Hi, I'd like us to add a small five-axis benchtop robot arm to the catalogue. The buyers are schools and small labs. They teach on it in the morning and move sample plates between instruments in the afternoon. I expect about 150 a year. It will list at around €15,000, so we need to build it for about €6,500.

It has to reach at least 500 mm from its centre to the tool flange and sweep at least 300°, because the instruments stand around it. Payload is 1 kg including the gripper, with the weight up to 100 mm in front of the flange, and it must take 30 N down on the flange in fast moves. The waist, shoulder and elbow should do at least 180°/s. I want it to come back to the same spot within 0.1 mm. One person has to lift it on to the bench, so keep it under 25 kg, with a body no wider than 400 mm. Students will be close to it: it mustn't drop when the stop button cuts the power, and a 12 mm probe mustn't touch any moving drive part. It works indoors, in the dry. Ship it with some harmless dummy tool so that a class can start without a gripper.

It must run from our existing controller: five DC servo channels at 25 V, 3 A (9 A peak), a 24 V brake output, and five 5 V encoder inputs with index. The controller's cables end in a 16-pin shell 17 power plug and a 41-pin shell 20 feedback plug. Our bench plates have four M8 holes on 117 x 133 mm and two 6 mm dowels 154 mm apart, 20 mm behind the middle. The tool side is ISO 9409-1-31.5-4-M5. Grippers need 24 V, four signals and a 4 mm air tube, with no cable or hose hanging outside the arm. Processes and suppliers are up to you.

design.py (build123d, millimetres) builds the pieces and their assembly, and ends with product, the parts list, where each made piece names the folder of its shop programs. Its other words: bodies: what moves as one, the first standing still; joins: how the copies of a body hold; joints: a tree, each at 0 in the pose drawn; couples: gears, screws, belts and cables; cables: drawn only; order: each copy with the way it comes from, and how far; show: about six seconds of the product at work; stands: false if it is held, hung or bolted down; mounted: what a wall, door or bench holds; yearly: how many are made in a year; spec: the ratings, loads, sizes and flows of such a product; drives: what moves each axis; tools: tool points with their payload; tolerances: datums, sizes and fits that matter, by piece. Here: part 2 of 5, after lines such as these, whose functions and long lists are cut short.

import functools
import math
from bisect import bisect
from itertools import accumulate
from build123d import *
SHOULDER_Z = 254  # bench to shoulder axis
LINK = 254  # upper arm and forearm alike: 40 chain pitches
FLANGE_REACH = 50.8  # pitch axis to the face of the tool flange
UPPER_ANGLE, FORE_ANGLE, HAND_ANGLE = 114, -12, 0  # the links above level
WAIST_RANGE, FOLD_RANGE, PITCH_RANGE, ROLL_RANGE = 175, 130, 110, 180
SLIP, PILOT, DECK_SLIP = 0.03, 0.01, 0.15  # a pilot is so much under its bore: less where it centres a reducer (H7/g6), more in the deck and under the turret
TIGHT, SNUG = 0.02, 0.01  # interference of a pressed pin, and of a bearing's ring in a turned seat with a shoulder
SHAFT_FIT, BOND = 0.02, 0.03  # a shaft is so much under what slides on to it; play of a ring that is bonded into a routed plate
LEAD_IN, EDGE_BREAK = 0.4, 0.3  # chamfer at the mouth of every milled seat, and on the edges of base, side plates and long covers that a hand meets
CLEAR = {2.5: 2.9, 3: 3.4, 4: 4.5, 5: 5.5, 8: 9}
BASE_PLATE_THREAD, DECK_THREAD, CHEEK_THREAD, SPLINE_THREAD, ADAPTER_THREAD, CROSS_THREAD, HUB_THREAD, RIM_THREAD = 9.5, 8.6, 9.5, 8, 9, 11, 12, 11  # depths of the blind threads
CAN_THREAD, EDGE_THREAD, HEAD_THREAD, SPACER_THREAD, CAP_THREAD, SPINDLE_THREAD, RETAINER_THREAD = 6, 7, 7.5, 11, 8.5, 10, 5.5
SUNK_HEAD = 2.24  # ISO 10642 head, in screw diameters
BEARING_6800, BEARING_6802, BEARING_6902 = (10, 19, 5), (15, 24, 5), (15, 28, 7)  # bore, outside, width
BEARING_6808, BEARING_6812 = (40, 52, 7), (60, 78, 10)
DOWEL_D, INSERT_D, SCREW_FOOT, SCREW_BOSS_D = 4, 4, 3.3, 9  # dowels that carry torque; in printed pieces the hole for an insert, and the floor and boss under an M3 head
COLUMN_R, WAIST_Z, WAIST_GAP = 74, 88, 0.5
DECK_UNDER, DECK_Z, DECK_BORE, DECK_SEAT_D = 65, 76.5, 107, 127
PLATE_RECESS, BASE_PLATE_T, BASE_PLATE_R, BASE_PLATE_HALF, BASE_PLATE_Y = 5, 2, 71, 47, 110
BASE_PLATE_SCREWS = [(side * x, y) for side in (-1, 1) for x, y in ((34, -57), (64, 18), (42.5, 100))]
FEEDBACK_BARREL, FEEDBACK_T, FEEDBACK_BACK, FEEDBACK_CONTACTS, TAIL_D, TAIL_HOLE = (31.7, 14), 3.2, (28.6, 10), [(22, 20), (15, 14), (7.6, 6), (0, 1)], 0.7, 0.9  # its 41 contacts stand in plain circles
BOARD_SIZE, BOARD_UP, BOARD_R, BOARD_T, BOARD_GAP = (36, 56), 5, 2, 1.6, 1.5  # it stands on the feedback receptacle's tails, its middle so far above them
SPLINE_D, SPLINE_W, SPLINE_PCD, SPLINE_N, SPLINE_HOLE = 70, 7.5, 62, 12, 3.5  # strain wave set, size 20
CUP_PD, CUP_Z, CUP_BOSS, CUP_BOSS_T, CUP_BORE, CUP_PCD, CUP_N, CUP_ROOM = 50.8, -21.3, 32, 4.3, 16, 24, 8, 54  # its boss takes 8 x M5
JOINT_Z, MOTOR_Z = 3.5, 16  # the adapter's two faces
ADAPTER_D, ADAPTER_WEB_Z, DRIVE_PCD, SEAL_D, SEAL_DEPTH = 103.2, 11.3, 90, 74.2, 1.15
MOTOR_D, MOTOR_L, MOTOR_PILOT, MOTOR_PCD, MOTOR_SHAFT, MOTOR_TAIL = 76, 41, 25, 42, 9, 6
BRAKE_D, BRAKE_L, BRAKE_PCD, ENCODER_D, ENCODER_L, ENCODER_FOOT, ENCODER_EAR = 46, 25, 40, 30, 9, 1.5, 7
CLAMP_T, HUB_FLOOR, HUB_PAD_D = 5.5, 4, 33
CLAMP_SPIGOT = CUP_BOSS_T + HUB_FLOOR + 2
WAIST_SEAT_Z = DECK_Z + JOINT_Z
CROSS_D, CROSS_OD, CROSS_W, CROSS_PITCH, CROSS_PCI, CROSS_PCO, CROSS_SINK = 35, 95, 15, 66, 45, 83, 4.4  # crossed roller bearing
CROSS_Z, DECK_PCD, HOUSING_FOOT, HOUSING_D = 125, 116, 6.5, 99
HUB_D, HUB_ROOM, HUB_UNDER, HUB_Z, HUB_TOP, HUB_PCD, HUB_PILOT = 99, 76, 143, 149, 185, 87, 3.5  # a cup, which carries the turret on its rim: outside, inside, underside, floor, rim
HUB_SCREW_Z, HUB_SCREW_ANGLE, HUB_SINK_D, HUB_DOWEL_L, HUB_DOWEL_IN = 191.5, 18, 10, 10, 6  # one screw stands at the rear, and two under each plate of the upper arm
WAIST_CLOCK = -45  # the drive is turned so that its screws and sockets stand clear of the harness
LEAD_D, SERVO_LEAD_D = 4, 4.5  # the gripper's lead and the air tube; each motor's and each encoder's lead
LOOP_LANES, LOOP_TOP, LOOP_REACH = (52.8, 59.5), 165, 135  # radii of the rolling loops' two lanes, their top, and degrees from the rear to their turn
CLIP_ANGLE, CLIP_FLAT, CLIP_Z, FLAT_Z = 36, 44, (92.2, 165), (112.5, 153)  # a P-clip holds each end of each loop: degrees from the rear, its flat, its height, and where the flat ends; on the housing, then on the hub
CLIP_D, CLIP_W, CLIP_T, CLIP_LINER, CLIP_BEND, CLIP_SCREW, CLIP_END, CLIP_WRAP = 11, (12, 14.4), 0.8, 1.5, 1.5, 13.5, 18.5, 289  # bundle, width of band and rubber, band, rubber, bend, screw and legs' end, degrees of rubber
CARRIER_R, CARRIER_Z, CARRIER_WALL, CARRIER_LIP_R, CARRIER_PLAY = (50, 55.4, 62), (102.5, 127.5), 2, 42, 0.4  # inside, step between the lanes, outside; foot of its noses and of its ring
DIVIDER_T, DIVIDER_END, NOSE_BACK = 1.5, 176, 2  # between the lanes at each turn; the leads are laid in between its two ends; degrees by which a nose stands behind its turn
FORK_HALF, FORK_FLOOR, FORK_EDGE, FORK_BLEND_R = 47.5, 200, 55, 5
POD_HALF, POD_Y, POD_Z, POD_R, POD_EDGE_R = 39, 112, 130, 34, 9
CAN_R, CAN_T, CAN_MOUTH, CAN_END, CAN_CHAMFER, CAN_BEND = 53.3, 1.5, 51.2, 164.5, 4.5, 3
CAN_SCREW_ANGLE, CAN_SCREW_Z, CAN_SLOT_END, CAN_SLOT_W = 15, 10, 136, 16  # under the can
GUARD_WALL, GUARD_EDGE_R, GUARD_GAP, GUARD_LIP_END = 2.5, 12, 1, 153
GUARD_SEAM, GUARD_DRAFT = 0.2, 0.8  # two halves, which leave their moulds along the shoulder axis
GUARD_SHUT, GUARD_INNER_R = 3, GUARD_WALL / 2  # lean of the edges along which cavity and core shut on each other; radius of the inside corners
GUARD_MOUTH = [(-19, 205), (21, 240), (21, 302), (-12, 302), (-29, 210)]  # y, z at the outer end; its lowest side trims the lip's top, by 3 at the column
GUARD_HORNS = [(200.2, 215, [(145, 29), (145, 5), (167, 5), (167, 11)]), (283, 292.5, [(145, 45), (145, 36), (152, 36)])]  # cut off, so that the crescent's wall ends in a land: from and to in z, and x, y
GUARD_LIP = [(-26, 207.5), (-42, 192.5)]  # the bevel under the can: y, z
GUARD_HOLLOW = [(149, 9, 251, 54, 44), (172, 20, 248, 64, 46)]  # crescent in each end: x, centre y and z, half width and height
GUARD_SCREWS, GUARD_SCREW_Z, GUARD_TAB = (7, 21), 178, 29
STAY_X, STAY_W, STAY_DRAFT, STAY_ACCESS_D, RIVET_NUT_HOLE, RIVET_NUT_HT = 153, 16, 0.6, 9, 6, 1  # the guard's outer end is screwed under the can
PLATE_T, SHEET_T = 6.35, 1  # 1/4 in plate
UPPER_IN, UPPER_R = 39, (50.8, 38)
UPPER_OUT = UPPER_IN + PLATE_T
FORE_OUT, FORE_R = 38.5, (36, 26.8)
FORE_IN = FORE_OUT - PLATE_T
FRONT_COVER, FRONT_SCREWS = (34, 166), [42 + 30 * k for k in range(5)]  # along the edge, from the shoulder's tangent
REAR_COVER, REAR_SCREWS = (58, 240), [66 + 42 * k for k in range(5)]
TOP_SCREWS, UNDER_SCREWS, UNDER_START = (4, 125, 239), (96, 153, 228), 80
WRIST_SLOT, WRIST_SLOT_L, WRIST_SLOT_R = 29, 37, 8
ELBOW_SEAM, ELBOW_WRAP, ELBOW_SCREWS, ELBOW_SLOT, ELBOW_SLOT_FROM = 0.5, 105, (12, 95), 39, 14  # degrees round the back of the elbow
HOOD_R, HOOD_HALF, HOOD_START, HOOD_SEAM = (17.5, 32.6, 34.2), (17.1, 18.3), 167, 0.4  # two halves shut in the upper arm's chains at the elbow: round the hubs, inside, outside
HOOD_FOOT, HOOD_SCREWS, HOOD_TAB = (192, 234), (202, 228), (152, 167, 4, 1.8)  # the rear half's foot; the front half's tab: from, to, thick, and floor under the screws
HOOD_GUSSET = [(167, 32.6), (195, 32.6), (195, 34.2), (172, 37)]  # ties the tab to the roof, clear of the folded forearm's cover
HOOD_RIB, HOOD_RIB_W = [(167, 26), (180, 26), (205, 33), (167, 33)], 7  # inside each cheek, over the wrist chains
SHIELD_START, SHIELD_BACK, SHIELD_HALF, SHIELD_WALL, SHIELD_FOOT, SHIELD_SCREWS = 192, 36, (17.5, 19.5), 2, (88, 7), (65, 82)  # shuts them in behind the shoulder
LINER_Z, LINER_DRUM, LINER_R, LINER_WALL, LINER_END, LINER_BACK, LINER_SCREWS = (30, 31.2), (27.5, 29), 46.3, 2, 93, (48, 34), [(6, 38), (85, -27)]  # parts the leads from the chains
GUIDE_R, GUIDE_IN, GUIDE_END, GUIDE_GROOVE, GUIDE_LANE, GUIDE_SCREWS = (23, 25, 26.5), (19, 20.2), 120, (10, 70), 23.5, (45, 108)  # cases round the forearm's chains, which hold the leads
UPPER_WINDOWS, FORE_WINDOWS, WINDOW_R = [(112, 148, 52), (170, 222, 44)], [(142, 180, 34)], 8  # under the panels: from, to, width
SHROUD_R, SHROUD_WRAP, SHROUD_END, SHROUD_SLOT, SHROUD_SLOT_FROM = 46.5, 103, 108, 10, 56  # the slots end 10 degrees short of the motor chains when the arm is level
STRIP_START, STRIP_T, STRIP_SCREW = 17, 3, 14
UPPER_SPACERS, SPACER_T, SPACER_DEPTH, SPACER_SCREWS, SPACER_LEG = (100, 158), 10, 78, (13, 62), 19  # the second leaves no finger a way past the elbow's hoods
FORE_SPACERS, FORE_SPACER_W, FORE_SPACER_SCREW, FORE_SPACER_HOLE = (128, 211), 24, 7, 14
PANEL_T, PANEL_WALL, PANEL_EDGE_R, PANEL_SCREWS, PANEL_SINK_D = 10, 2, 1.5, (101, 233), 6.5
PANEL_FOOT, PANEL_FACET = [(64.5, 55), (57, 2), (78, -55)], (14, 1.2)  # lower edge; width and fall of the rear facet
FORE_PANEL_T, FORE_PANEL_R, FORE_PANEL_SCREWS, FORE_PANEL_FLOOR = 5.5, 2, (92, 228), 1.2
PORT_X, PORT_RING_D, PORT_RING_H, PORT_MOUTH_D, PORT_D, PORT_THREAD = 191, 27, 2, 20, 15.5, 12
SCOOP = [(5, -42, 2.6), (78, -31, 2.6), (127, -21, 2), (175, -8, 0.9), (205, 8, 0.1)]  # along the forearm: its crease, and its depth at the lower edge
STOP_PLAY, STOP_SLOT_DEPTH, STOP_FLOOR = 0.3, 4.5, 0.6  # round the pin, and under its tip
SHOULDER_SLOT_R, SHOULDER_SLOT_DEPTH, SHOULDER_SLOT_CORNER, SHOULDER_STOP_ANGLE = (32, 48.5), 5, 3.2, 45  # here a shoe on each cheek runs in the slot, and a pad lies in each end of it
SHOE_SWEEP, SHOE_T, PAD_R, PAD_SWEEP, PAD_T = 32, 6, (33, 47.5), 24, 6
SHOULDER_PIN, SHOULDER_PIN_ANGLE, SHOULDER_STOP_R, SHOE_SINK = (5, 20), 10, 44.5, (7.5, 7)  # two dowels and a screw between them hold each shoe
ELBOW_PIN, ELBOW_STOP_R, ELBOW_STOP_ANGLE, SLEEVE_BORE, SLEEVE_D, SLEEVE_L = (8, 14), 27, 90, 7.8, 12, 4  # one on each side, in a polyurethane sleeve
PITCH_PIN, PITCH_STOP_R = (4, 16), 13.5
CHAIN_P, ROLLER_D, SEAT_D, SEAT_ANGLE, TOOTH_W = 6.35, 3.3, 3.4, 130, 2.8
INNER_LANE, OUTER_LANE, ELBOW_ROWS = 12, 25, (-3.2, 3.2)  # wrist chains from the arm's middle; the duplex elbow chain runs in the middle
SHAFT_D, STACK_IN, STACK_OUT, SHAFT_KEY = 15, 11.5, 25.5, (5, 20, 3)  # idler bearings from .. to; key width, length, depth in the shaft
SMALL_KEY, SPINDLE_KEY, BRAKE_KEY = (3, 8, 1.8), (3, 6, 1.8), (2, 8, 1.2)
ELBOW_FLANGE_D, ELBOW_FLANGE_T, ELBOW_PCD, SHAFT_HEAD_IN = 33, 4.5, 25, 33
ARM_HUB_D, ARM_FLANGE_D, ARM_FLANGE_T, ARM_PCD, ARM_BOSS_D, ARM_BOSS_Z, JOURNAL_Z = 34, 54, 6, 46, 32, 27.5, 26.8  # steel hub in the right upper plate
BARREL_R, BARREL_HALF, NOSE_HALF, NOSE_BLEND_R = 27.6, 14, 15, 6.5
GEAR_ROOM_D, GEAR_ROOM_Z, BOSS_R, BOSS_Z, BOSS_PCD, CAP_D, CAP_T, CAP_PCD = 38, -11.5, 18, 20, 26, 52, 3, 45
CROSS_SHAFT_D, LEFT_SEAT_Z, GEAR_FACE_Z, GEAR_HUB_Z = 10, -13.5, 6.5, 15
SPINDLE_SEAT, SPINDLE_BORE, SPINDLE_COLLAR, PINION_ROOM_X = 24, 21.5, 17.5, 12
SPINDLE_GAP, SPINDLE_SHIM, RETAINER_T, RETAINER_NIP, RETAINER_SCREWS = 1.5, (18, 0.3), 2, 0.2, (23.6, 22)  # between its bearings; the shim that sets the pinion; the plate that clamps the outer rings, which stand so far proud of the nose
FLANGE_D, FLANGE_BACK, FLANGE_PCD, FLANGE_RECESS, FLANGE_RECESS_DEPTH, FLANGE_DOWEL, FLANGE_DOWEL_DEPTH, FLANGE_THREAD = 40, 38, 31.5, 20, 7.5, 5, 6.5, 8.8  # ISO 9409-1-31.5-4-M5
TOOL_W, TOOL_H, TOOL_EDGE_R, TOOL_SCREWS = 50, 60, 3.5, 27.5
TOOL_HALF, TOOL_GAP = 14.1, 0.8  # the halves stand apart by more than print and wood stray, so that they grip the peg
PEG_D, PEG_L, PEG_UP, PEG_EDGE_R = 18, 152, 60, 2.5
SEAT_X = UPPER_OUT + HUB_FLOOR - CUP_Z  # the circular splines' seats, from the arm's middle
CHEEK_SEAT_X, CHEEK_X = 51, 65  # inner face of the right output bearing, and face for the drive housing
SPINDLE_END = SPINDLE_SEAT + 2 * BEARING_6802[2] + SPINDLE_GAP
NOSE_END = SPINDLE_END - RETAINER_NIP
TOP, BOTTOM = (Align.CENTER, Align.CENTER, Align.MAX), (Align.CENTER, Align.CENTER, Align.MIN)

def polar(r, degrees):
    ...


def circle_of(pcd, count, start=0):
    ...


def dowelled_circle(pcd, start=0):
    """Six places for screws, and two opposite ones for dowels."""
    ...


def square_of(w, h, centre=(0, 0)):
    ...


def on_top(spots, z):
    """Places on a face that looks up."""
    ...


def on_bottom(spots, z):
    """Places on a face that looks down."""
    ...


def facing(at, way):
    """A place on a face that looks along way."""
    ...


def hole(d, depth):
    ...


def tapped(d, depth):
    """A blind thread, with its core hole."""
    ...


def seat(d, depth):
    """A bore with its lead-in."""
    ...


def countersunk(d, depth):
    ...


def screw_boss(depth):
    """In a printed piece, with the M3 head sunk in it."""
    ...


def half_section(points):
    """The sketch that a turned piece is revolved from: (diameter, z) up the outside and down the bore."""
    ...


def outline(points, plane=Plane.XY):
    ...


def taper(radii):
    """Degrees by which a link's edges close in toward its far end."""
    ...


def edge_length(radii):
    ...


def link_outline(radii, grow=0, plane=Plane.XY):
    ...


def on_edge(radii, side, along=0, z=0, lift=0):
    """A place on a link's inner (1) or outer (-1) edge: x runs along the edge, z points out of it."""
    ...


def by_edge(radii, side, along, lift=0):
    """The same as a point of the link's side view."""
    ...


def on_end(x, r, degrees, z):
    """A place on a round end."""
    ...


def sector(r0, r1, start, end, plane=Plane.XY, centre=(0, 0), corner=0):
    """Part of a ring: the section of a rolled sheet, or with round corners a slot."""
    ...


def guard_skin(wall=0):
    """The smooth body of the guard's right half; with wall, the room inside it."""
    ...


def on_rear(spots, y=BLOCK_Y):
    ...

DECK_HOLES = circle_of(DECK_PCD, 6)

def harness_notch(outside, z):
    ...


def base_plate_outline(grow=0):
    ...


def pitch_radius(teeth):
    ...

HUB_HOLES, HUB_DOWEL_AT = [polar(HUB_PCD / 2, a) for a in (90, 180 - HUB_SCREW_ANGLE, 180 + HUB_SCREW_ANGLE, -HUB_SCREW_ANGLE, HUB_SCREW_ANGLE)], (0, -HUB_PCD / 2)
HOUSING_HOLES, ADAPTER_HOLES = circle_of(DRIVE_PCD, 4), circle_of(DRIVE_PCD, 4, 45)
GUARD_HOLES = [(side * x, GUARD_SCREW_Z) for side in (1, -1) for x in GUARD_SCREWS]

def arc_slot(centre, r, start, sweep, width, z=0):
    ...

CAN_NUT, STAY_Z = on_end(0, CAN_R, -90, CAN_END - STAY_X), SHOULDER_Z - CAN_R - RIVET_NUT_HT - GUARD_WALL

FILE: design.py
def guard_body(wall=0):
    """The guard's right half, solid, with its lip and the crescent that is sunk into its end; with wall, the room inside it."""
    (y0, z0), (y1, z1) = GUARD_LIP
    crescent = [Plane((x - wall * (k == 0), y, z), x_dir=(0, 1, 0), z_dir=(1, 0, 0)) * Wire([Edge.make_ellipse(a + wall, b + wall)]) for k, (x, y, z, a, b) in enumerate(GUARD_HOLLOW)]
    with BuildPart() as body:
        add(guard_skin(wall))
        add(Solid.make_loft(crescent, ruled=True), mode=Mode.SUBTRACT)
        with BuildSketch(Plane.YZ.offset(-5)):
            Polygon((3 * y1 - 2 * y0, 3 * z1 - 2 * z0), (2 * y0 - y1, 2 * z0 - z1), (0, SHOULDER_Z), (0, 330), (-90, 330), align=None)
            offset(amount=wall, kind=Kind.INTERSECTION)
        extrude(amount=190, taper=-GUARD_DRAFT, mode=Mode.SUBTRACT)
        with BuildSketch(Plane.XY.offset(160)):
            Polygon((50, -60), (180, -60), (180, y0 + 12), (GUARD_LIP_END + 3, y0 + 2), (GUARD_LIP_END, y0 - 6), (50, y1), align=None)
            offset(amount=wall, kind=Kind.INTERSECTION)
        extrude(amount=70, mode=Mode.SUBTRACT)
        if wall:  # the inside corners behind the crescent and behind the lip
            crease = body.edges().filter_by_position(Axis.X, GUARD_HOLLOW[0][0], GUARD_HOLLOW[1][0]).sort_by(Axis.Z)[-1]
            fillet([crease, *body.edges().filter_by_position(Axis.X, 0, GUARD_LIP_END + 3).filter_by_position(Axis.Z, 0, (z0 + z1) / 2)], GUARD_INNER_R)
        else:
            with BuildSketch(Plane.XZ.offset(-POD_Y)):  # the tab that is screwed to the pod
                Polygon((-1, GUARD_SCREW_Z - 6.5), (GUARD_TAB - 3, GUARD_SCREW_Z - 5.5), (GUARD_TAB + 4, 195), (-1, 195), align=None)
                fillet(vertices().group_by(Axis.Y)[1], 4)
            extrude(amount=-GUARD_WALL)
    return body.part


def guard_windows():
    """The openings before the can, and for the arm as it leans back; all their sides lean toward the seam."""
    arm = [(0, SHOULDER_Z - 4), (59, SHOULDER_Z - 4), (98, 325), (0, 325)]
    with BuildPart() as windows:
        for x, corners in ((GUARD_HOLLOW[-1][0], GUARD_MOUTH), (UPPER_OUT + PANEL_T + 2, arm)):
            loft([outline(corners, Plane.YZ.offset(x)), offset(outline(corners, Plane.YZ.offset(-5)), (x + 5) * math.tan(math.radians(GUARD_SHUT)), kind=Kind.INTERSECTION, mode=Mode.PRIVATE)], ruled=True)
    return windows.part


def guard_room():
    """The guard's inside, and its openings for the can, the column and the pod."""
    end = GUARD_HOLLOW[-1][0]
    with BuildPart() as room:
        add(guard_body(GUARD_WALL))
        with BuildSketch(Plane.YZ.offset(STAY_X - STAY_W / 2)):  # a tongue stands in from the end wall, under the can
            with Locations((0, STAY_Z + GUARD_WALL / 2)):
                Rectangle(STAY_W, GUARD_WALL - STAY_W * math.tan(math.radians(STAY_DRAFT)))
        extrude(amount=end - STAY_X + STAY_W / 2, taper=-STAY_DRAFT, mode=Mode.SUBTRACT)
        with Locations((end, 0, SHOULDER_Z)):
            Cone(CAN_R + (end + 5) * math.tan(math.radians(GUARD_DRAFT)), CAN_R, end + 5, rotation=(0, 90, 0), align=TOP)
        for low, high, corners in GUARD_HORNS:
            extrude(outline(corners, Plane.XY.offset(low)), high - low, dir=(0, 0, 1))
        with Locations((0, 0, 160)):
            Cylinder(COLUMN_R + GUARD_GAP, SHOULDER_Z - 160, align=BOTTOM)
        for x, corners in ((end, [(0, SHOULDER_Z), (32, 292), (11, 330), (-20, 330)]), (POD_HALF + 1.5, [(0, 160), (POD_Y, 160), (POD_Y, FORK_FLOOR + 5), (0, FORK_FLOOR + 5)])):
            extrude(outline(corners, Plane.YZ.offset(x)), -x - 5, taper=-GUARD_DRAFT * (x > POD_HALF + 2))
    return room.part


@functools.cache
def make_right_guard():
    with BuildPart() as guard:
        add(guard_body())
        add(guard_room(), mode=Mode.SUBTRACT)
        add(guard_windows(), mode=Mode.SUBTRACT)
        split(bisect_by=Plane.YZ.offset(GUARD_SEAM))
        with Locations(*on_rear(GUARD_HOLES[:2], POD_Y + GUARD_WALL), *on_bottom([(STAY_X, 0)], STAY_Z - 0.5)):
            hole(CLEAR[4], GUARD_WALL + 1)
        with Locations((STAY_X, 0, STAY_Z - 3)):  # its screw goes in through the skin
            hole(STAY_ACCESS_D, 15)
    return guard.part


def make_left_guard():
    return mirror(make_right_guard(), Plane.YZ)


# ================================================================ upper arm
def spacer_frame(along):
    """An upper arm spacer stands square to the front edge, with its front face under the shroud."""
    return on_edge(UPPER_R, 1, along, lift=SHROUD_R - UPPER_R[0]) * Location((0, 0, 0), (0, 90, 0)) * Location((0, 0, -SPACER_T / 2))


CUP_HOLES = circle_of(CUP_PCD, CUP_N)
UPPER_SPACER_HOLES = [tuple((spacer_frame(along) * Location((depth, 0, SPACER_T / 2))).position)[:2] for along in UPPER_SPACERS for depth in SPACER_SCREWS]
PANEL_HOLES, FORE_PANEL_HOLES = [(x, 0) for x in PANEL_SCREWS], [(x, 0) for x in FORE_PANEL_SCREWS]
ARM_HUB_HOLES, ARM_HUB_DOWELS = dowelled_circle(ARM_PCD, 180 / CUP_N)
LINER_THREADS = [tuple(Vector(spot).rotate(Axis.Z, -taper(UPPER_R)))[:2] for spot in LINER_SCREWS]
PAD_OFF = SHOE_SWEEP / 2 + math.degrees(STOP_PLAY / SHOULDER_STOP_R) + PAD_SWEEP  # from the range's end to the slot's
SHOULDER_SLOT = (90 + SHOULDER_STOP_ANGLE - PAD_OFF, 90 + SHOULDER_STOP_ANGLE + UPPER_ANGLE + PAD_OFF)  # from and to, in degrees
ELBOW_STOP_AT = tuple(Vector(LINK, 0) + Vector(polar(ELBOW_STOP_R, ELBOW_STOP_ANGLE)))[:2]
ELBOW_SLOT_ARC = ((0, 0), ELBOW_STOP_R, ELBOW_STOP_ANGLE - FOLD_RANGE, FOLD_RANGE, SLEEVE_D + 2 * STOP_PLAY)
HEAD_SEAT = 5.15  # depth of the left plate's bearing


def upper_edge_holes(z, lift=0):
    return [on_edge(UPPER_R, side, along, z, lift) for side, row in ((1, FRONT_SCREWS), (-1, REAR_SCREWS)) for along in row]


def window(start, end, width):
    with BuildSketch() as sketch:
        with Locations((start, 0)):
            RectangleRounded(end - start, width, WINDOW_R, align=(Align.MIN, Align.CENTER))
    return sketch.sketch


def side_plate(radii, side, windows, spacer_holes, panel_holes, edge_holes):
    """What all four plates share. z = 0 is the inner face; the plate lies on that side of it."""
    outer = on_top if side > 0 else on_bottom
    with BuildPart() as plate:
        extrude(link_outline(radii), PLATE_T, dir=(0, 0, side))
        for size in windows:
            extrude(window(*size), PLATE_T, dir=(0, 0, side), mode=Mode.SUBTRACT)
        with Locations(*outer(spacer_holes, side * PLATE_T)):
            countersunk(4, PLATE_T)
        with Locations(*outer(panel_holes, side * PLATE_T)):
            hole(3, PLATE_T)
        with Locations(*edge_holes(side * PLATE_T / 2)):
            tapped(3, EDGE_THREAD)
    return plate.part


def shoulder_slot(z=0):
    return sector(*SHOULDER_SLOT_R, *SHOULDER_SLOT, Plane.XY.offset(z), corner=SHOULDER_SLOT_CORNER)


def upper_plate(side):
    inner = on_bottom if side > 0 else on_top
    with BuildPart() as plate:
        add(side_plate(UPPER_R, side, UPPER_WINDOWS, UPPER_SPACER_HOLES, PANEL_HOLES + LINER_THREADS, upper_edge_holes))
        with Locations(*inner([(LINK, 0)], 0)):
            seat(BEARING_6802[1] + BOND, BEARING_6802[2])
            hole(BEARING_6802[1] - 3, PLATE_T)
        with Locations(*inner([ELBOW_STOP_AT], 0)):
            hole(ELBOW_PIN[0] - TIGHT, PLATE_T)
        extrude(shoulder_slot(side * PLATE_T), SHOULDER_SLOT_DEPTH, dir=(0, 0, -side), mode=Mode.SUBTRACT)
    return plate.part


def make_right_upper_plate():
    with BuildPart() as plate:
        add(upper_plate(1))
        with Locations(*on_bottom([(0, 0)], 0)):
            seat(ARM_HUB_D, PLATE_T)
        with Locations(*on_top(ARM_HUB_HOLES, PLATE_T)):
            countersunk(4, PLATE_T)
        with Locations(*on_top(ARM_HUB_DOWELS, PLATE_T)):
            hole(DOWEL_D, PLATE_T)
    return plate.part


def make_left_upper_plate():
    with BuildPart() as plate:
        add(upper_plate(-1))
        seat(BEARING_6808[1] + BOND, HEAD_SEAT)
        hole(BEARING_6808[1] - 3, PLATE_T)
    return plate.part


def stop_pad_blank():
    """Its heel, on +x, fits the slot's end."""
    with BuildSketch() as blank:
        add(sector(*PAD_R, 0, PAD_SWEEP))
        fillet(vertices().filter_by_position(Axis.Y, -1, 1), SHOULDER_SLOT_CORNER - 0.7)
    return blank.sketch


def make_stop_pad():
    """60 Shore D; the cheek shuts it into its slot. Two bear at once, on 140 mm2 of the shoes: 2 MPa under the level arm and its load, 6 when the drive stalls at its peak.
    The 10.5 J of full speed squeeze them by a quarter, which is 6 degrees, and raise 150 N m; the arm has room for 7 degrees at each end."""
    with BuildPart() as pad:
        extrude(stop_pad_blank(), PAD_T, dir=(0, 0, 1))
    return pad.part


@functools.cache
def make_right_upper_panel():
    width, fall = PANEL_FACET
    with BuildSketch() as plan:
        add(link_outline(UPPER_R))
        add(outline([*PANEL_FOOT, (-60, -55), (-60, 55)]), mode=Mode.SUBTRACT)
        fillet(vertices().filter_by_position(Axis.X, 0, 100), 5)
    with BuildPart() as panel:
        extrude(plan.sketch, PANEL_T, dir=(0, 0, 1))
        crease = Plane(on_edge(UPPER_R, -1, 0, PANEL_T, -width))
        split(bisect_by=Plane(crease.origin, z_dir=Vector(0, 0, width) + crease.z_dir * fall), keep=Keep.BOTTOM)
        fillet([e for e in panel.edges() if e.bounding_box().min.Z > PANEL_T / 2 and len([f for f in panel.faces() if e in f.edges() and f.normal_at().Z > 0.9]) == 1], PANEL_EDGE_R)
        with BuildSketch():  # hollow underneath, with a boss and a rib at each screw
            add(offset(plan.sketch, -PANEL_WALL - 1, mode=Mode.PRIVATE))
            with Locations(*PANEL_HOLES):
                Circle(6, mode=Mode.SUBTRACT)
            with Locations(*PANEL_HOLES, (sum(PANEL_SCREWS) / 2, 0)):
                Rectangle(PANEL_WALL, 120, mode=Mode.SUBTRACT)
        extrude(amount=PANEL_T - PANEL_WALL - fall, mode=Mode.SUBTRACT)
        with Locations(*on_top(PANEL_HOLES, PANEL_T)):
            hole(CLEAR[3], PANEL_T)
            hole(PANEL_SINK_D, PANEL_T - PANEL_WALL)
    return panel.part


def make_left_upper_panel():
    return mirror(make_right_upper_panel(), Plane.XY)


def cover_blank(span, screws):
    with BuildSketch() as blank:
        with Locations((sum(span) / 2, 0)):
            RectangleRounded(span[1] - span[0], 2 * UPPER_OUT, 1.5)
        with Locations(*[(x, side * (UPPER_IN + PLATE_T / 2)) for x in screws for side in (1, -1)]):
            Circle(CLEAR[3] / 2, mode=Mode.SUBTRACT)
    return blank.sketch


def make_front_cover():
    with BuildPart() as cover:
        extrude(cover_blank(FRONT_COVER, FRONT_SCREWS), SHEET_T)
    return cover.part


HOOD_HOLES = [(x, 0) for x in HOOD_SCREWS + SHIELD_SCREWS]


def rear_cover_blank():
    with BuildSketch() as blank:
        add(cover_blank(REAR_COVER, REAR_SCREWS))
        with Locations(*HOOD_HOLES):
            Circle(CLEAR[3] / 2, mode=Mode.SUBTRACT)
    return blank.sketch


def make_rear_cover():
    with BuildPart() as cover:
        extrude(rear_cover_blank(), SHEET_T)
        chamfer(cover.faces().sort_by(Axis.Z)[-1].outer_wire().edges(), EDGE_BREAK)
    return cover.part


def round_ended(x, r, start):
    """A band along the link, from start to a round end about x."""
    with BuildSketch() as sketch:
        with Locations((x, 0)):
            Circle(r)
        with Locations(((x + start) / 2, 0)):
            Rectangle(abs(x - start), 2 * r)
    return sketch.sketch


def hood_half(side, foot):
    """The front (1) or rear (-1) half of the case round the elbow's sprockets; under a knock its cheeks land on the idlers' hubs."""
    hub, inside, outside = HOOD_R
    with BuildPart() as half:
        with BuildSketch():
            add([round_ended(LINK, outside, HOOD_START), outline(foot)])
            with Locations((LINK, 0)):
                Circle(hub, mode=Mode.SUBTRACT)
        extrude(amount=HOOD_HALF[1], both=True)
        extrude(round_ended(LINK, inside, 0), HOOD_HALF[0], both=True, mode=Mode.SUBTRACT)
        split(bisect_by=Plane((0, side * HOOD_SEAM / 2, 0), z_dir=(0, side, 0)))
    return half.part


def make_elbow_hood():
    """Hangs under the rear cover; before its foot it is open, for the elbow chain's turnbuckle."""
    first, last = (by_edge(UPPER_R, -1, along) for along in (HOOD_START - 2, HOOD_FOOT[1]))
    with BuildPart() as hood:
        add(hood_half(-1, [first, last, (last[0], -HOOD_R[1]), (first[0], -HOOD_R[1])]))
        Box(2 * HOOD_FOOT[0], 2 * UPPER_R[0], 2 * HOOD_HALF[0], mode=Mode.SUBTRACT)
        with Locations(*[on_edge(UPPER_R, -1, along) for along in HOOD_SCREWS]):
            hole(INSERT_D, 9)
    return hood.part


FRONT_HOOD_SCREWS = [on_edge(UPPER_R, 1, UPPER_SPACERS[1], side * STRIP_SCREW, SHROUD_R - UPPER_R[0] + HOOD_TAB[3]) for side in (1, -1)]


def make_front_hood():
    """Its tab is screwed to the second spacer; it keeps fingers out of the crook of the arm."""
    (first, last, thick, floor), face, heel = HOOD_TAB, SHROUD_R - UPPER_R[0], UPPER_SPACERS[1] + SPACER_T / 2 + 1
    tab = [by_edge(UPPER_R, 1, along, face + lift) for along, lift in ((last, thick), (first, thick), (first, 0), (heel, 0))]
    with BuildPart() as hood:
        add(hood_half(1, tab + HOOD_GUSSET))
        for side in (1, -1):
            extrude(outline(HOOD_RIB, Plane.XY.offset(side * (HOOD_HALF[1] - HOOD_RIB_W / 2))), HOOD_RIB_W / 2, both=True)
        with Locations(*FRONT_HOOD_SCREWS):
            hole(CLEAR[3], floor)
            Cylinder(3, thick, align=BOTTOM, mode=Mode.SUBTRACT)
    return hood.part


def make_shoulder_shield():
    """Hangs under the rear cover and carries on from the shroud's tail, between the motor chains; its cheeks too land on the idlers' hubs."""
    outside, (end, thick), hub = SHROUD_R + SHEET_T, SHIELD_FOOT, HOOD_R[0]
    first, last = (by_edge(UPPER_R, -1, along) for along in (REAR_COVER[0], end))
    with BuildPart() as shield:
        with BuildSketch():
            add(sector(hub, outside, SHIELD_START, 330))
            Polygon((0, -hub), (0, -SHIELD_BACK), (first[0], -SHIELD_BACK), first, last, (last[0], -hub), align=None)
        extrude(amount=SHIELD_HALF[1], both=True)
        with BuildSketch():
            Circle(outside - SHIELD_WALL)
            for start, back in ((0, SHIELD_BACK - SHIELD_WALL), (first[0] + SHIELD_WALL, -first[1] - thick)):
                with Locations((start, 0)):
                    Rectangle(end, 2 * back, align=(Align.MIN, Align.CENTER))
        extrude(amount=SHIELD_HALF[0], both=True, mode=Mode.SUBTRACT)
        with Locations(*[on_edge(UPPER_R, -1, along) for along in SHIELD_SCREWS]):
            hole(INSERT_D, thick + 1)
    return shield.part

@functools.cache
def make_left_liner():
    """Stands on the plate's inner face, along the shroud, which rests on its rim. The lead's slack bows behind its wall, and winds on its drum as the arm goes down."""
    high, under = (UPPER_IN - z for z in LINER_Z)
    start, back = LINER_BACK
    with BuildPart() as liner:
        with BuildSketch(Plane.XY.offset(under)):
            Circle(LINER_R)
            with Locations((0, -back)):
                Rectangle(LINER_END, LINER_R + back, align=(Align.MIN, Align.MIN))
        extrude(amount=high - under)
        with BuildSketch():
            Circle(LINER_DRUM[1])
            add(sector(LINER_R - LINER_WALL, LINER_R, 90, 180))
            with Locations((0, LINER_R)):
                Rectangle(LINER_END, LINER_WALL, align=(Align.MIN, Align.MAX))
            with Locations(((start + LINER_END) / 2, LINER_WALL - back)):
                SlotOverall(LINER_END - start, 2 * LINER_WALL)
        extrude(amount=under)
        Cylinder(LINER_DRUM[0], high, align=BOTTOM, mode=Mode.SUBTRACT)
        with Locations(*on_top(LINER_SCREWS, high)):
            screw_boss(high)
    return liner.part


def make_right_liner():
    return mirror(make_left_liner(), Plane.XY)


STRIP_HOLES = [(UPPER_SPACERS[0], side * STRIP_SCREW) for side in (1, -1)]
SHROUD_HALF, COVER_HALF = UPPER_IN - 0.5, FORE_OUT - 0.3


def strip_blank():
    with BuildSketch() as blank:
        with Locations(((STRIP_START + SHROUD_END) / 2, 0)):
            RectangleRounded(SHROUD_END - STRIP_START, 2 * SHROUD_HALF, 1)
    return blank.sketch


def make_shroud_strip():
    with BuildPart() as strip:
        extrude(strip_blank(), STRIP_T)
        with Locations(*on_top(STRIP_HOLES, STRIP_T)):
            countersunk(3, STRIP_T)
    return strip.part


def make_shoulder_shroud():
    """Rolled about z, with its flat end along +x; the motor chains pass through the slots in its tail."""
    with BuildPart() as shroud:
        with BuildSketch():
            add(sector(SHROUD_R, SHROUD_R + SHEET_T, 90, 90 + SHROUD_WRAP))
            with Locations((0, SHROUD_R)):
                Rectangle(SHROUD_END, SHEET_T, align=(Align.MIN, Align.MIN))
        extrude(amount=SHROUD_HALF, both=True)
        for z in (OUTER_LANE, -OUTER_LANE):
            extrude(sector(SHROUD_R - 1, SHROUD_R + 2, 90 + SHROUD_SLOT_FROM, 95 + SHROUD_WRAP, Plane.XY.offset(z)), SHROUD_SLOT / 2, both=True, mode=Mode.SUBTRACT)
        with Locations(*[facing((x, SHROUD_R + SHEET_T, z), (0, 1, 0)) for x, z in STRIP_HOLES]):
            hole(CLEAR[3], SHEET_T)
    return shroud.part


# ================================================================ forearm
FORE_SPACER_HOLES = [(x, side * FORE_SPACER_SCREW) for x in FORE_SPACERS for side in (1, -1)]
ELBOW_HOLES, ELBOW_DOWELS = dowelled_circle(ELBOW_PCD)
GUIDE_HOLES = [(x, 0) for x in GUIDE_SCREWS]
PITCH_SLOT = ((LINK, 0), PITCH_STOP_R, -PITCH_RANGE, 2 * PITCH_RANGE, PITCH_PIN[0] + 2 * STOP_PLAY)
ELBOW_START = taper(FORE_R) - 90  # where the forearm's top edge leaves the elbow's round


def fore_edge_holes(z, lift=0):
    """Top, underside, nose, and the back of the elbow."""
    return [*[on_edge(FORE_R, side, along, z, lift) for side, row in ((-1, TOP_SCREWS), (1, UNDER_SCREWS)) for along in row],
            on_end(LINK, FORE_R[1] + lift, 0, z), *[on_end(0, FORE_R[0] + lift, ELBOW_START - a, z) for a in ELBOW_SCREWS]]


def forearm_plate(side):
    inner = on_bottom if side > 0 else on_top
    with BuildPart() as plate:
        add(side_plate(FORE_R, side, FORE_WINDOWS, FORE_SPACER_HOLES, FORE_PANEL_HOLES + GUIDE_HOLES, fore_edge_holes))
        with Locations(*inner([(0, 0)], 0)):
            seat(SHAFT_D, PLATE_T)
        with Locations(*inner([(LINK, 0)], 0)):
            seat(BEARING_6800[1] + BOND, BEARING_6800[2])
            hole(BEARING_6800[1] - 3, PLATE_T)
        with Locations(*inner([(PORT_X, 0)], 0)):
            hole(PORT_THREAD, PLATE_T)
        extrude(arc_slot(*ELBOW_SLOT_ARC, side * PLATE_T), STOP_SLOT_DEPTH, dir=(0, 0, -side), mode=Mode.SUBTRACT)
    return plate.part


def make_right_forearm_plate():
    return forearm_plate(1)


def make_left_forearm_plate():
    with BuildPart() as plate:
        add(forearm_plate(-1))
        with Locations(*on_bottom(ELBOW_HOLES, -PLATE_T)):
            countersunk(3, PLATE_T)
        with Locations(*ELBOW_DOWELS):
            hole(DOWEL_D, PLATE_T)
        extrude(arc_slot(*PITCH_SLOT), STOP_SLOT_DEPTH, dir=(0, 0, -1), mode=Mode.SUBTRACT)
    return plate.part


@functools.cache
def make_right_forearm_panel():
    with BuildSketch() as plan:
        add(link_outline(FORE_R, SHEET_T))
        with Locations(Location((0, 0, 0), (0, 0, -FOLD_RANGE - 1)) * Location((-LINK, 0, 0))):  # it clears the upper arm when the elbow is shut and its stop squeezed
            add(link_outline(UPPER_R, 2), mode=Mode.SUBTRACT)
        fillet(vertices().filter_by_position(Axis.X, 0, 120).group_by(Axis.Y)[0], 1)
    with BuildPart() as panel:
        extrude(plan.sketch, FORE_PANEL_T, dir=(0, 0, 1))
        fillet([e for e in panel.edges().group_by(Axis.Z)[-1] if e.center().X > 120], FORE_PANEL_R)
        for x, crease, depth in SCOOP:
            with BuildSketch(Plane.YZ.offset(x)):
                with BuildLine():
                    floor = ThreePointArc((crease - 1, FORE_PANEL_T + 0.1), (crease + (45 - crease) * 0.4, FORE_PANEL_T - 0.8 * depth), (45, FORE_PANEL_T - depth))
                    Polyline(floor @ 1, (45, FORE_PANEL_T + 3), (crease - 1, FORE_PANEL_T + 3), floor @ 0)
                make_face()
        loft(mode=Mode.SUBTRACT)
        with BuildSketch(Plane.XZ):  # the ring round the port
            top = FORE_PANEL_T + PORT_RING_H
            Polygon((PORT_X, 1), (PORT_X + PORT_RING_D / 2 + 1, 1), (PORT_X + PORT_RING_D / 2 - 0.5, top), (PORT_X, top), align=None)
            fillet(vertices().group_by(Axis.Y)[-1].sort_by(Axis.X)[-1], 1.5)
        revolve(axis=Axis((PORT_X, 0, 0), (0, 0, 1)))
        with Locations((PORT_X, 0, top)):
            hole(PORT_D, top)
            Cone(PORT_D / 2, PORT_MOUTH_D / 2, 4.5, align=TOP, mode=Mode.SUBTRACT)
        with Locations(*on_top(FORE_PANEL_HOLES, FORE_PANEL_T)):
            hole(CLEAR[3], FORE_PANEL_T)
            hole(PANEL_SINK_D, FORE_PANEL_T - FORE_PANEL_FLOOR)
    return panel.part


def make_left_forearm_panel():
    return mirror(make_right_forearm_panel(), Plane.XY)


def make_forearm_cover():
    """One sheet along the top, round the nose and back underneath; the wrist swings in its slot."""
    run, plate = edge_length(FORE_R), link_outline(FORE_R)
    with BuildPart() as cover:
        with BuildSketch():
            add(sector(FORE_R[1], FORE_R[1] + SHEET_T, ELBOW_START, -ELBOW_START, centre=(LINK, 0)))
            for side, start in ((-1, 0), (1, UNDER_START)):
                add(outline([by_edge(FORE_R, side, along, lift) for along, lift in ((start, 0), (run, 0), (run, SHEET_T), (start, SHEET_T))][::side]))
        extrude(amount=COVER_HALF, both=True)
        with BuildSketch(Plane.XZ):
            with Locations((LINK - WRIST_SLOT_L, 0)):
                RectangleRounded(100, WRIST_SLOT, WRIST_SLOT_R, align=(Align.MIN, Align.CENTER))
        extrude(amount=50, both=True, mode=Mode.SUBTRACT)
        chamfer([e for e in cover.edges().filter_by(Axis.Z, reverse=True) if plate.distance_to((e.center().X, e.center().Y)) > 0.9 * SHEET_T], EDGE_BREAK)
        with Locations(*[place for side in (1, -1) for place in fore_edge_holes(side * (FORE_IN + PLATE_T / 2), SHEET_T)[:-2]]):
            hole(CLEAR[3], 2 * SHEET_T)
    return cover.part


def make_elbow_shroud():
    with BuildPart() as shroud:
        extrude(sector(FORE_R[0], FORE_R[0] + SHEET_T, ELBOW_START - ELBOW_WRAP, ELBOW_START - ELBOW_SEAM), COVER_HALF, both=True)
        extrude(sector(FORE_R[0] - 1, FORE_R[0] + 2, ELBOW_START - ELBOW_WRAP - 5, ELBOW_START - ELBOW_SLOT_FROM), ELBOW_SLOT / 2, both=True, mode=Mode.SUBTRACT)
        with Locations(*[place for side in (1, -1) for place in fore_edge_holes(side * (FORE_IN + PLATE_T / 2), SHEET_T)[-2:]]):
            hole(CLEAR[3], 2 * SHEET_T)
    return shroud.part


# ================================================================ wrist and tool
CAP_HOLES, BOSS_HOLES = circle_of(CAP_PCD, 4, 45), circle_of(BOSS_PCD, 4, 45)
FLANGE_HOLES, FLANGE_DOWEL_AT = circle_of(FLANGE_PCD, 4), polar(FLANGE_PCD / 2, 45)
TOOL_HOLES = square_of(TOOL_SCREWS, TOOL_SCREWS)
RETAINER_HOLES = square_of(*RETAINER_SCREWS)
NOSE_THREADS = [facing((NOSE_END, y, z), (1, 0, 0)) for y, z in RETAINER_HOLES]


def barrel_outline():
    with BuildSketch() as sketch:
        Circle(BARREL_R)
        Rectangle(NOSE_END, 2 * NOSE_HALF, align=(Align.MIN, Align.CENTER))
        fillet(vertices().filter_by_position(Axis.X, 10, NOSE_END - 1), NOSE_BLEND_R)
    return sketch.sketch


def make_wrist_housing():
    """z is the pitch axis, x the roll axis."""
    with BuildPart() as housing:
        extrude(barrel_outline(), BARREL_HALF, both=True)
        Cylinder(BOSS_R, BOSS_Z, align=TOP)
        with Locations((0, 0, BARREL_HALF)):
            seat(GEAR_ROOM_D, BARREL_HALF - GEAR_ROOM_Z)
        with Locations(*on_bottom([(0, 0)], -BOSS_Z)):
            seat(BEARING_6800[1] - SNUG, BOSS_Z)  # its bearing stops on the pitch sprocket's spigot
        with Locations(facing((NOSE_END, 0, 0), (1, 0, 0))):
            seat(BEARING_6802[1], NOSE_END - SPINDLE_SEAT)
            hole(SPINDLE_BORE, NOSE_END - PINION_ROOM_X)
        with Locations(*NOSE_THREADS):
            tapped(2.5, RETAINER_THREAD)
        with Locations(*on_top(CAP_HOLES, BARREL_HALF)):
            tapped(3, CAP_THREAD)
        with Locations(*on_bottom(BOSS_HOLES, -BOSS_Z)):
            hole(3, BOSS_Z + GEAR_ROOM_Z)
    return housing.part


def retainer_blank():
    with BuildSketch() as blank:
        RectangleRounded(2 * NOSE_HALF, 2 * BARREL_HALF, 1)
        Circle(SPINDLE_BORE / 2, mode=Mode.SUBTRACT)
    return blank.sketch


def make_bearing_retainer():
    """Clamps the spindle's outer rings and their spacer against the housing's shoulder."""
    with BuildPart() as retainer:
        extrude(retainer_blank(), RETAINER_T)
        with Locations(*on_top(RETAINER_HOLES, RETAINER_T)):
            countersunk(2.5, RETAINER_T)
    return retainer.part


FLANGE_PROFILE = [(CROSS_SHAFT_D, SPINDLE_END, 0.3), (SPINDLE_COLLAR, SPINDLE_END, 0.2), (SPINDLE_COLLAR, FLANGE_BACK), (FLANGE_D, FLANGE_BACK, 1), (FLANGE_D, FLANGE_REACH, 0.5), (FLANGE_RECESS, FLANGE_REACH, 0.5),
                  (FLANGE_RECESS, FLANGE_REACH - FLANGE_RECESS_DEPTH), (CROSS_SHAFT_D, FLANGE_REACH - FLANGE_RECESS_DEPTH)]


def keyway_top(bore, key):
    """How far a hub's keyway reaches from the axis."""
    return bore / 2 - key[2] + key[0] + 0.2


def keyway(bore, key):
    Box(keyway_top(bore, key), key[0], 200, align=(Align.MIN, Align.CENTER, Align.CENTER), mode=Mode.SUBTRACT)


def make_tool_flange():
    with BuildPart() as flange:
        revolve(half_section(FLANGE_PROFILE), Axis.Z)
        keyway(CROSS_SHAFT_D, SPINDLE_KEY)
        with Locations(*on_top(FLANGE_HOLES, FLANGE_REACH)):
            tapped(5, FLANGE_THREAD)
        with Locations(*on_top([FLANGE_DOWEL_AT], FLANGE_REACH)):
            hole(FLANGE_DOWEL, FLANGE_DOWEL_DEPTH)
    return flange.part


def tool_half():
    """z = 0 is the outer face; the groove for the peg runs along x."""
    with BuildPart() as half:
        Box(TOOL_H, TOOL_W, TOOL_HALF, align=BOTTOM)
        fillet(half.edges().filter_by(Axis.Z) + half.edges().group_by(Axis.Z)[0], TOOL_EDGE_R)
        with Locations((0, 0, TOOL_HALF + TOOL_GAP / 2)):
            Cylinder(PEG_D / 2, 2 * TOOL_H, rotation=(0, 90, 0), mode=Mode.SUBTRACT)
    return half.part


TOOL_SEAT = 4.6  # the flange screws' heads lie under the peg


def make_tool_block():
    with BuildPart() as block:
        add(tool_half())
        with Locations(*on_top(FLANGE_HOLES[::2], TOOL_SEAT)):
            countersunk(5, TOOL_SEAT)
        with Locations(*on_top(FLANGE_HOLES[::2], TOOL_HALF)):
            hole(SUNK_HEAD * 5 + 0.4, TOOL_HALF - TOOL_SEAT)
        with Locations(*on_bottom([FLANGE_DOWEL_AT], 0)):
            hole(FLANGE_DOWEL + 0.2, 4.5)
        with Locations(*on_top(TOOL_HOLES, TOOL_HALF)):
            hole(INSERT_D, 7.5)
    return block.part


def make_tool_cap():
    with BuildPart() as cap:
        add(tool_half())
        with Locations(*on_bottom(TOOL_HOLES, 0)):
            hole(CLEAR[3], TOOL_HALF)
            hole(PANEL_SINK_D, 3.5)
    return cap.part


def make_peg():
    with BuildPart() as peg:
        Cylinder(PEG_D / 2, PEG_L, align=BOTTOM)
        fillet(peg.edges().filter_by(GeomType.CIRCLE), PEG_EDGE_R)
    return peg.part


# ================================================================ inside the base
def base_plate_blank():
    with BuildSketch() as blank:
        add(base_plate_outline())
        with Locations(*BASE_PLATE_SCREWS):
            Circle(CLEAR[4] / 2, mode=Mode.SUBTRACT)
    return blank.sketch


def make_base_plate():
    with BuildPart() as plate:
        extrude(base_plate_blank(), BASE_PLATE_T)
    return plate.part


CONTACTS = [spot for circle in FEEDBACK_CONTACTS for spot in circle_of(*circle, 90)]


def make_connector_board():
    """The feedback receptacle's middle is the origin; its tails are soldered into the holes."""
    with BuildPart() as board:
        with BuildSketch():
            with Locations((0, BOARD_UP)):
                RectangleRounded(*BOARD_SIZE, BOARD_R)
            with Locations(*CONTACTS):
                Circle(TAIL_HOLE / 2, mode=Mode.SUBTRACT)
        extrude(amount=BOARD_T)
    return board.part


SPLINE_HOLES = circle_of(SPLINE_PCD, SPLINE_N)
WAIST_SPLINE_HOLES, WAIST_ADAPTER_HOLES = circle_of(SPLINE_PCD, SPLINE_N, WAIST_CLOCK), circle_of(DRIVE_PCD, 4, 45 + WAIST_CLOCK)
CROSS_INNER_HOLES, CROSS_OUTER_HOLES = circle_of(CROSS_PCI, 8), circle_of(CROSS_PCO, 8)
FOOT_Z, CROSS_TOP, WAIST_CUP_Z = DECK_Z + HOUSING_FOOT, CROSS_Z + CROSS_W, WAIST_SEAT_Z - CUP_Z
LOOP_Z, LOOP_R = (FOOT_Z + LOOP_TOP) / 2, (LOOP_TOP - FOOT_Z) / 2  # middle and outside of each turn
NOSE_RADII = (LOOP_R - 2 * SERVO_LEAD_D - LEAD_D, LOOP_R - 2 * SERVO_LEAD_D)  # three leads lie on each other in the inner lane, two in the outer


def on_flats(z):
    """Places on the right and the left flat for the clips; x points up."""
    return [Plane((*polar(CLIP_FLAT, 90 - side * CLIP_ANGLE), z), x_dir=(0, 0, 1), z_dir=(*polar(1, 90 - side * CLIP_ANGLE), 0)).location for side in (1, -1)]


def clip_flats(z0, z1, clip_z):
    with Locations(*on_flats(z0)):
        Box(z1 - z0, HOUSING_D / 2, HOUSING_D / 2 - CLIP_FLAT + 1, align=(Align.MIN, Align.CENTER, Align.MIN), mode=Mode.SUBTRACT)
    with Locations(*on_flats(clip_z + CLIP_SCREW)):
        hole(5, CLIP_FLAT - CROSS_PITCH / 2)


def make_loop_carrier():
    """Rides on the waist bearing's outer ring, under the hub, and turns half as far as the turret: the loop that shortens draws it along by one nose, and the other nose keeps the other loop taut.
    The upper runs lie on its shelf, and its dividers part the two lanes at the turns."""
    (inside, step, outside), (foot, ring_foot), wall = CARRIER_R, CARRIER_Z, CARRIER_WALL
    (low, high), bore, reach = (LOOP_Z + r for r in NOSE_RADII), CROSS_OD + 2 * CARRIER_PLAY, LOOP_REACH - NOSE_BACK
    with BuildPart() as carrier:
        revolve(half_section([(bore, ring_foot, 0.8), (2 * inside + 0.4, ring_foot), (2 * inside + 0.4, HUB_UNDER - 0.5), (2 * CARRIER_LIP_R, HUB_UNDER - 0.5), (2 * CARRIER_LIP_R, CROSS_TOP), (bore, CROSS_TOP)]), Axis.Z)
        with BuildSketch(Plane.XZ.rotated((0, 0, 89.5 - reach))):
            Polygon((inside, ring_foot + 1), (inside + wall, ring_foot + 1), (inside + wall, low - wall), (step + wall, low - wall), (step + wall, high - wall), (outside, high - wall), (outside, high), (step, high), (step, low), (inside, low), align=None)
        revolve(axis=Axis.Z, revolution_arc=2 * reach + 1)
        for side in (1, -1):
            turn, end = 90 - side * reach, 90 - side * DIVIDER_END
            for r0, r1, radius in zip(CARRIER_R, CARRIER_R[1:], NOSE_RADII):
                with BuildPart(mode=Mode.ADD):
                    extrude(sector(r0, r1, *sorted((turn, end)), Plane.XY.offset(foot)), high - foot, dir=(0, 0, 1))
                    with Locations(on_end(0, 0, turn, LOOP_Z)):
                        Cylinder(radius - 0.3, 2 * outside, align=BOTTOM, mode=Mode.INTERSECT)
            extrude(sector(step, step + DIVIDER_T, *sorted((turn, end)), Plane.XY.offset(foot)), high - foot, dir=(0, 0, 1))
    return carrier.part


WAIST_HOUSING_PROFILE = [(SPLINE_D, DECK_Z, 0.5), (DECK_SEAT_D - DECK_SLIP, DECK_Z, 1), (DECK_SEAT_D - DECK_SLIP, FOOT_Z, 0.5), (HOUSING_D, FOOT_Z), (HOUSING_D, CROSS_Z + 2, 0.5), (CROSS_OD, CROSS_Z + 2, 0.5), (CROSS_OD, CROSS_Z),
                         (CROSS_PITCH + 8, CROSS_Z, 0.5), (CROSS_PITCH + 8, WAIST_SEAT_Z + 13), (CUP_ROOM, WAIST_SEAT_Z + 13, 0.5), (CUP_ROOM, WAIST_SEAT_Z, 0.5), (SPLINE_D, WAIST_SEAT_Z)]


def make_waist_housing():
    with BuildPart() as housing:
        revolve(half_section(WAIST_HOUSING_PROFILE), Axis.Z)
        extrude(harness_notch(COLUMN_R, DECK_Z), HOUSING_FOOT, dir=(0, 0, 1), mode=Mode.SUBTRACT)
        clip_flats(FOOT_Z, FLAT_Z[0], CLIP_Z[0])
        with Locations(*on_top(DECK_HOLES, FOOT_Z)):  # the harness rolls over their heads
            countersunk(4, HOUSING_FOOT)
        with Locations(*on_bottom(WAIST_SPLINE_HOLES, WAIST_SEAT_Z)):
            tapped(3, SPLINE_THREAD)
        with Locations(*on_bottom(WAIST_ADAPTER_HOLES, DECK_Z)):
            tapped(4, ADAPTER_THREAD)
        with Locations(*on_top(CROSS_OUTER_HOLES, CROSS_Z)):
            tapped(4, CROSS_THREAD)
    return housing.part


WAIST_HUB_PROFILE = [(CUP_BORE, WAIST_CUP_Z, 0.4), (CROSS_D - PILOT, WAIST_CUP_Z, 1), (CROSS_D - PILOT, CROSS_TOP), (CROSS_PITCH - 8, CROSS_TOP), (CROSS_PITCH - 8, HUB_UNDER), (HUB_D - DECK_SLIP, HUB_UNDER, 0.5),
                     (HUB_D - DECK_SLIP, HUB_TOP, 1), (HUB_ROOM, HUB_TOP, 0.5), (HUB_ROOM, HUB_Z), (0, HUB_Z), (0, WAIST_CUP_Z + 8), (CUP_BORE, WAIST_CUP_Z + 8)]


def make_waist_hub():
    """It takes the harness's upper clips before the turret is lowered over them."""
    with BuildPart() as hub:
        revolve(half_section(WAIST_HUB_PROFILE), Axis.Z)
        clip_flats(FLAT_Z[1], HUB_TOP, CLIP_Z[1])
        with Locations(*on_bottom(CUP_HOLES, WAIST_CUP_Z)):
            tapped(5, HUB_THREAD)
        with Locations(*on_top(HUB_HOLES, HUB_TOP)):
            tapped(5, RIM_THREAD)
        with Locations(*on_top([HUB_DOWEL_AT], HUB_TOP)):
            hole(DOWEL_D - TIGHT, HUB_DOWEL_IN + 0.5)
        with Locations(*on_top(CROSS_INNER_HOLES, HUB_Z)):
            hole(CLEAR[4], HUB_Z - CROSS_TOP)
    return hub.part


# ================================================================ drive of axes 1 to 3
MOTOR_HOLES, BRAKE_HOLES, ENCODER_HOLES = circle_of(MOTOR_PCD, 4, 45), circle_of(BRAKE_PCD, 3, 90), circle_of(BRAKE_PCD, 2)
BOSS_TOP, MOTOR_BACK = CUP_Z + CUP_BOSS_T, MOTOR_Z + MOTOR_L
PAD_Z, RACE_Z, CHEEK_Z = CUP_Z - HUB_FLOOR, CHEEK_SEAT_X + BEARING_6812[2] - SEAT_X, CHEEK_X - SEAT_X  # the arm's face, the output bearing's outer face, the cheek's face
ADAPTER_SCREWS = [on_end(0, ADAPTER_D / 2, -90 + side * CAN_SCREW_ANGLE, CAN_SCREW_Z) for side in (1, -1)]
ADAPTER_PROFILE = [(SEAL_D, JOINT_Z), (ADAPTER_D, JOINT_Z, 0.5), (ADAPTER_D, MOTOR_Z, 1), (MOTOR_PILOT, MOTOR_Z, 0.5), (MOTOR_PILOT, ADAPTER_WEB_Z, 0.3), (SPLINE_D, ADAPTER_WEB_Z),
                   (SPLINE_D, JOINT_Z + SEAL_DEPTH, 0.3), (SEAL_D, JOINT_Z + SEAL_DEPTH)]


def make_motor_adapter():
    with BuildPart() as adapter:
        revolve(half_section(ADAPTER_PROFILE), Axis.Z)
        with Locations(*on_top(ADAPTER_HOLES + MOTOR_HOLES, MOTOR_Z)):
            hole(CLEAR[4], MOTOR_Z)
        with Locations(*ADAPTER_SCREWS):
            tapped(3, CAN_THREAD)
    return adapter.part


CLAMP_BORE = 12.5
CLAMP_PROFILE = [(CLAMP_BORE, BOSS_TOP - CLAMP_SPIGOT), (CUP_BORE - PILOT, BOSS_TOP - CLAMP_SPIGOT, 0.4), (CUP_BORE - PILOT, BOSS_TOP), (CUP_BOSS, BOSS_TOP, 0.5), (CUP_BOSS, BOSS_TOP + CLAMP_T, 0.3), (CLAMP_BORE, BOSS_TOP + CLAMP_T, 0.3)]


def make_spline_clamp():
    """Eight M5 of class 12.9 at 10 kN on degreased faces (friction 0.15) hold 144 N m: against 35 from the strongest drive, 50 from its brake,
    and 126 from its rotor if the shoulder meets its stop at full speed. The reducer bears 147 for a moment."""
    with BuildPart() as clamp:
        revolve(half_section(CLAMP_PROFILE), Axis.Z)
        with Locations(*on_top(CUP_HOLES, BOSS_TOP + CLAMP_T)):
            hole(CLEAR[5], CLAMP_T)
    return clamp.part


HUB_BORE, HUB_RELIEF = 53, 0.7  # the relief lets the flexspline's diaphragm breathe
OUTPUT_HUB_PROFILE = [(CUP_BORE, PAD_Z, 0.3), (HUB_PAD_D, PAD_Z), (HUB_PAD_D, PAD_Z + 1), (BEARING_6812[0] + SNUG, PAD_Z + 1, 1), (BEARING_6812[0] + SNUG, RACE_Z), (65, RACE_Z), (65, RACE_Z + 2, 0.3),
                      (HUB_BORE, RACE_Z + 2, 0.5), (HUB_BORE, CUP_Z), (CUP_BORE, CUP_Z, 0.3)]


def make_output_hub():
    with BuildPart() as hub:
        revolve(half_section(OUTPUT_HUB_PROFILE), Axis.Z)
        with BuildSketch(Plane.XY.offset(CUP_Z)):
            Circle(HUB_BORE / 2 - 0.5)
            Circle(CUP_BOSS / 2, mode=Mode.SUBTRACT)
        extrude(amount=-HUB_RELIEF, mode=Mode.SUBTRACT)
        with Locations(*on_top(CUP_HOLES, CUP_Z)):
            hole(CLEAR[5], HUB_FLOOR)
    return hub.part


JOURNAL_END, ARM_FLANGE_Z = JOURNAL_Z + BEARING_6902[2], UPPER_IN - ARM_FLANGE_T
ARM_HUB_PROFILE = [(BEARING_6902[1] - SNUG, ARM_BOSS_Z, 0.4), (ARM_BOSS_D, ARM_BOSS_Z, 0.3), (ARM_BOSS_D, ARM_FLANGE_Z), (ARM_FLANGE_D, ARM_FLANGE_Z, 0.5), (ARM_FLANGE_D, UPPER_IN, 0.3), (ARM_HUB_D - SLIP, UPPER_IN),
                   (ARM_HUB_D - SLIP, UPPER_OUT, 0.4), (CUP_BORE, UPPER_OUT, 0.3), (CUP_BORE, JOURNAL_END + 0.4), (23, JOURNAL_END + 0.4), (23, JOURNAL_END), (BEARING_6902[1] - SNUG, JOURNAL_END)]


def make_arm_hub():
    """Takes the shoulder's torque from the flexspline's screws into the right upper plate, and seats the shoulder shaft's right bearing on a shoulder."""
    with BuildPart() as hub:
        revolve(half_section(ARM_HUB_PROFILE), Axis.Z)
        with Locations(*on_top(CUP_HOLES, UPPER_OUT)):
            tapped(5, HEAD_THREAD)
        with Locations(*on_top(ARM_HUB_HOLES, UPPER_IN)):
            hole(4, ARM_FLANGE_T)
        with Locations(*on_top(ARM_HUB_DOWELS, UPPER_IN)):
            hole(DOWEL_D - TIGHT, ARM_FLANGE_T)
    return hub.part


HOUSING_SINK = 4.5
DRIVE_HOUSING_PROFILE = [(72, RACE_Z), (BEARING_6812[1] - PILOT, RACE_Z, 0.4), (BEARING_6812[1] - PILOT, CHEEK_Z), (ADAPTER_D, CHEEK_Z, 0.5), (ADAPTER_D, JOINT_Z, 0.5), (SPLINE_D, JOINT_Z, 0.3), (SPLINE_D, 0),
                         (CUP_ROOM, 0, 0.5), (CUP_ROOM, RACE_Z + 3), (72, RACE_Z + 3)]


def make_drive_housing():
    with BuildPart() as housing:
        revolve(half_section(DRIVE_HOUSING_PROFILE), Axis.Z)
        with Locations(*on_top(SPLINE_HOLES, 0)):
            hole(3, -RACE_Z)
        with Locations(*on_top(ADAPTER_HOLES, JOINT_Z)):
            hole(4, JOINT_Z - CHEEK_Z)
        with Locations(*on_top(HOUSING_HOLES, JOINT_Z)):
            hole(CLEAR[4], JOINT_Z - CHEEK_Z)
            hole(8, HOUSING_SINK)
    return housing.part


# ================================================================ sprockets and shafts
def tip_d(teeth):
    return round(CHAIN_P * (0.6 + 1 / math.tan(math.pi / teeth)), 1)


def tooth_flank(teeth):
    """ISO 606, midway between its smallest and its largest gap: the flank's centre and radius, and where it leaves the roller's seat."""
    radius = ROLLER_D * (0.12 * (teeth + 2) + 0.008 * (teeth**2 + 180)) / 2
    roller, way = Vector(pitch_radius(teeth), 0), Vector(polar(1, 180 - (SEAT_ANGLE - 90 / teeth) / 2))
    return roller + way * (SEAT_D / 2 + radius), radius, roller + way * (SEAT_D / 2)

def tooth_gap(teeth):
    """Half of the gap on +x: root, end of the roller's seat, a point of the flank, and its tip."""
    (centre, flank, start), tip = tooth_flank(teeth), tip_d(teeth) / 2
    end = Vector(polar(tip, math.degrees(math.atan2(centre.Y, centre.X) - math.acos((tip**2 + centre.length**2 - flank**2) / (2 * tip * centre.length)))))
    return Vector(pitch_radius(teeth) - SEAT_D / 2, 0), start, centre + ((start + end) / 2 - centre).normalized() * flank, end
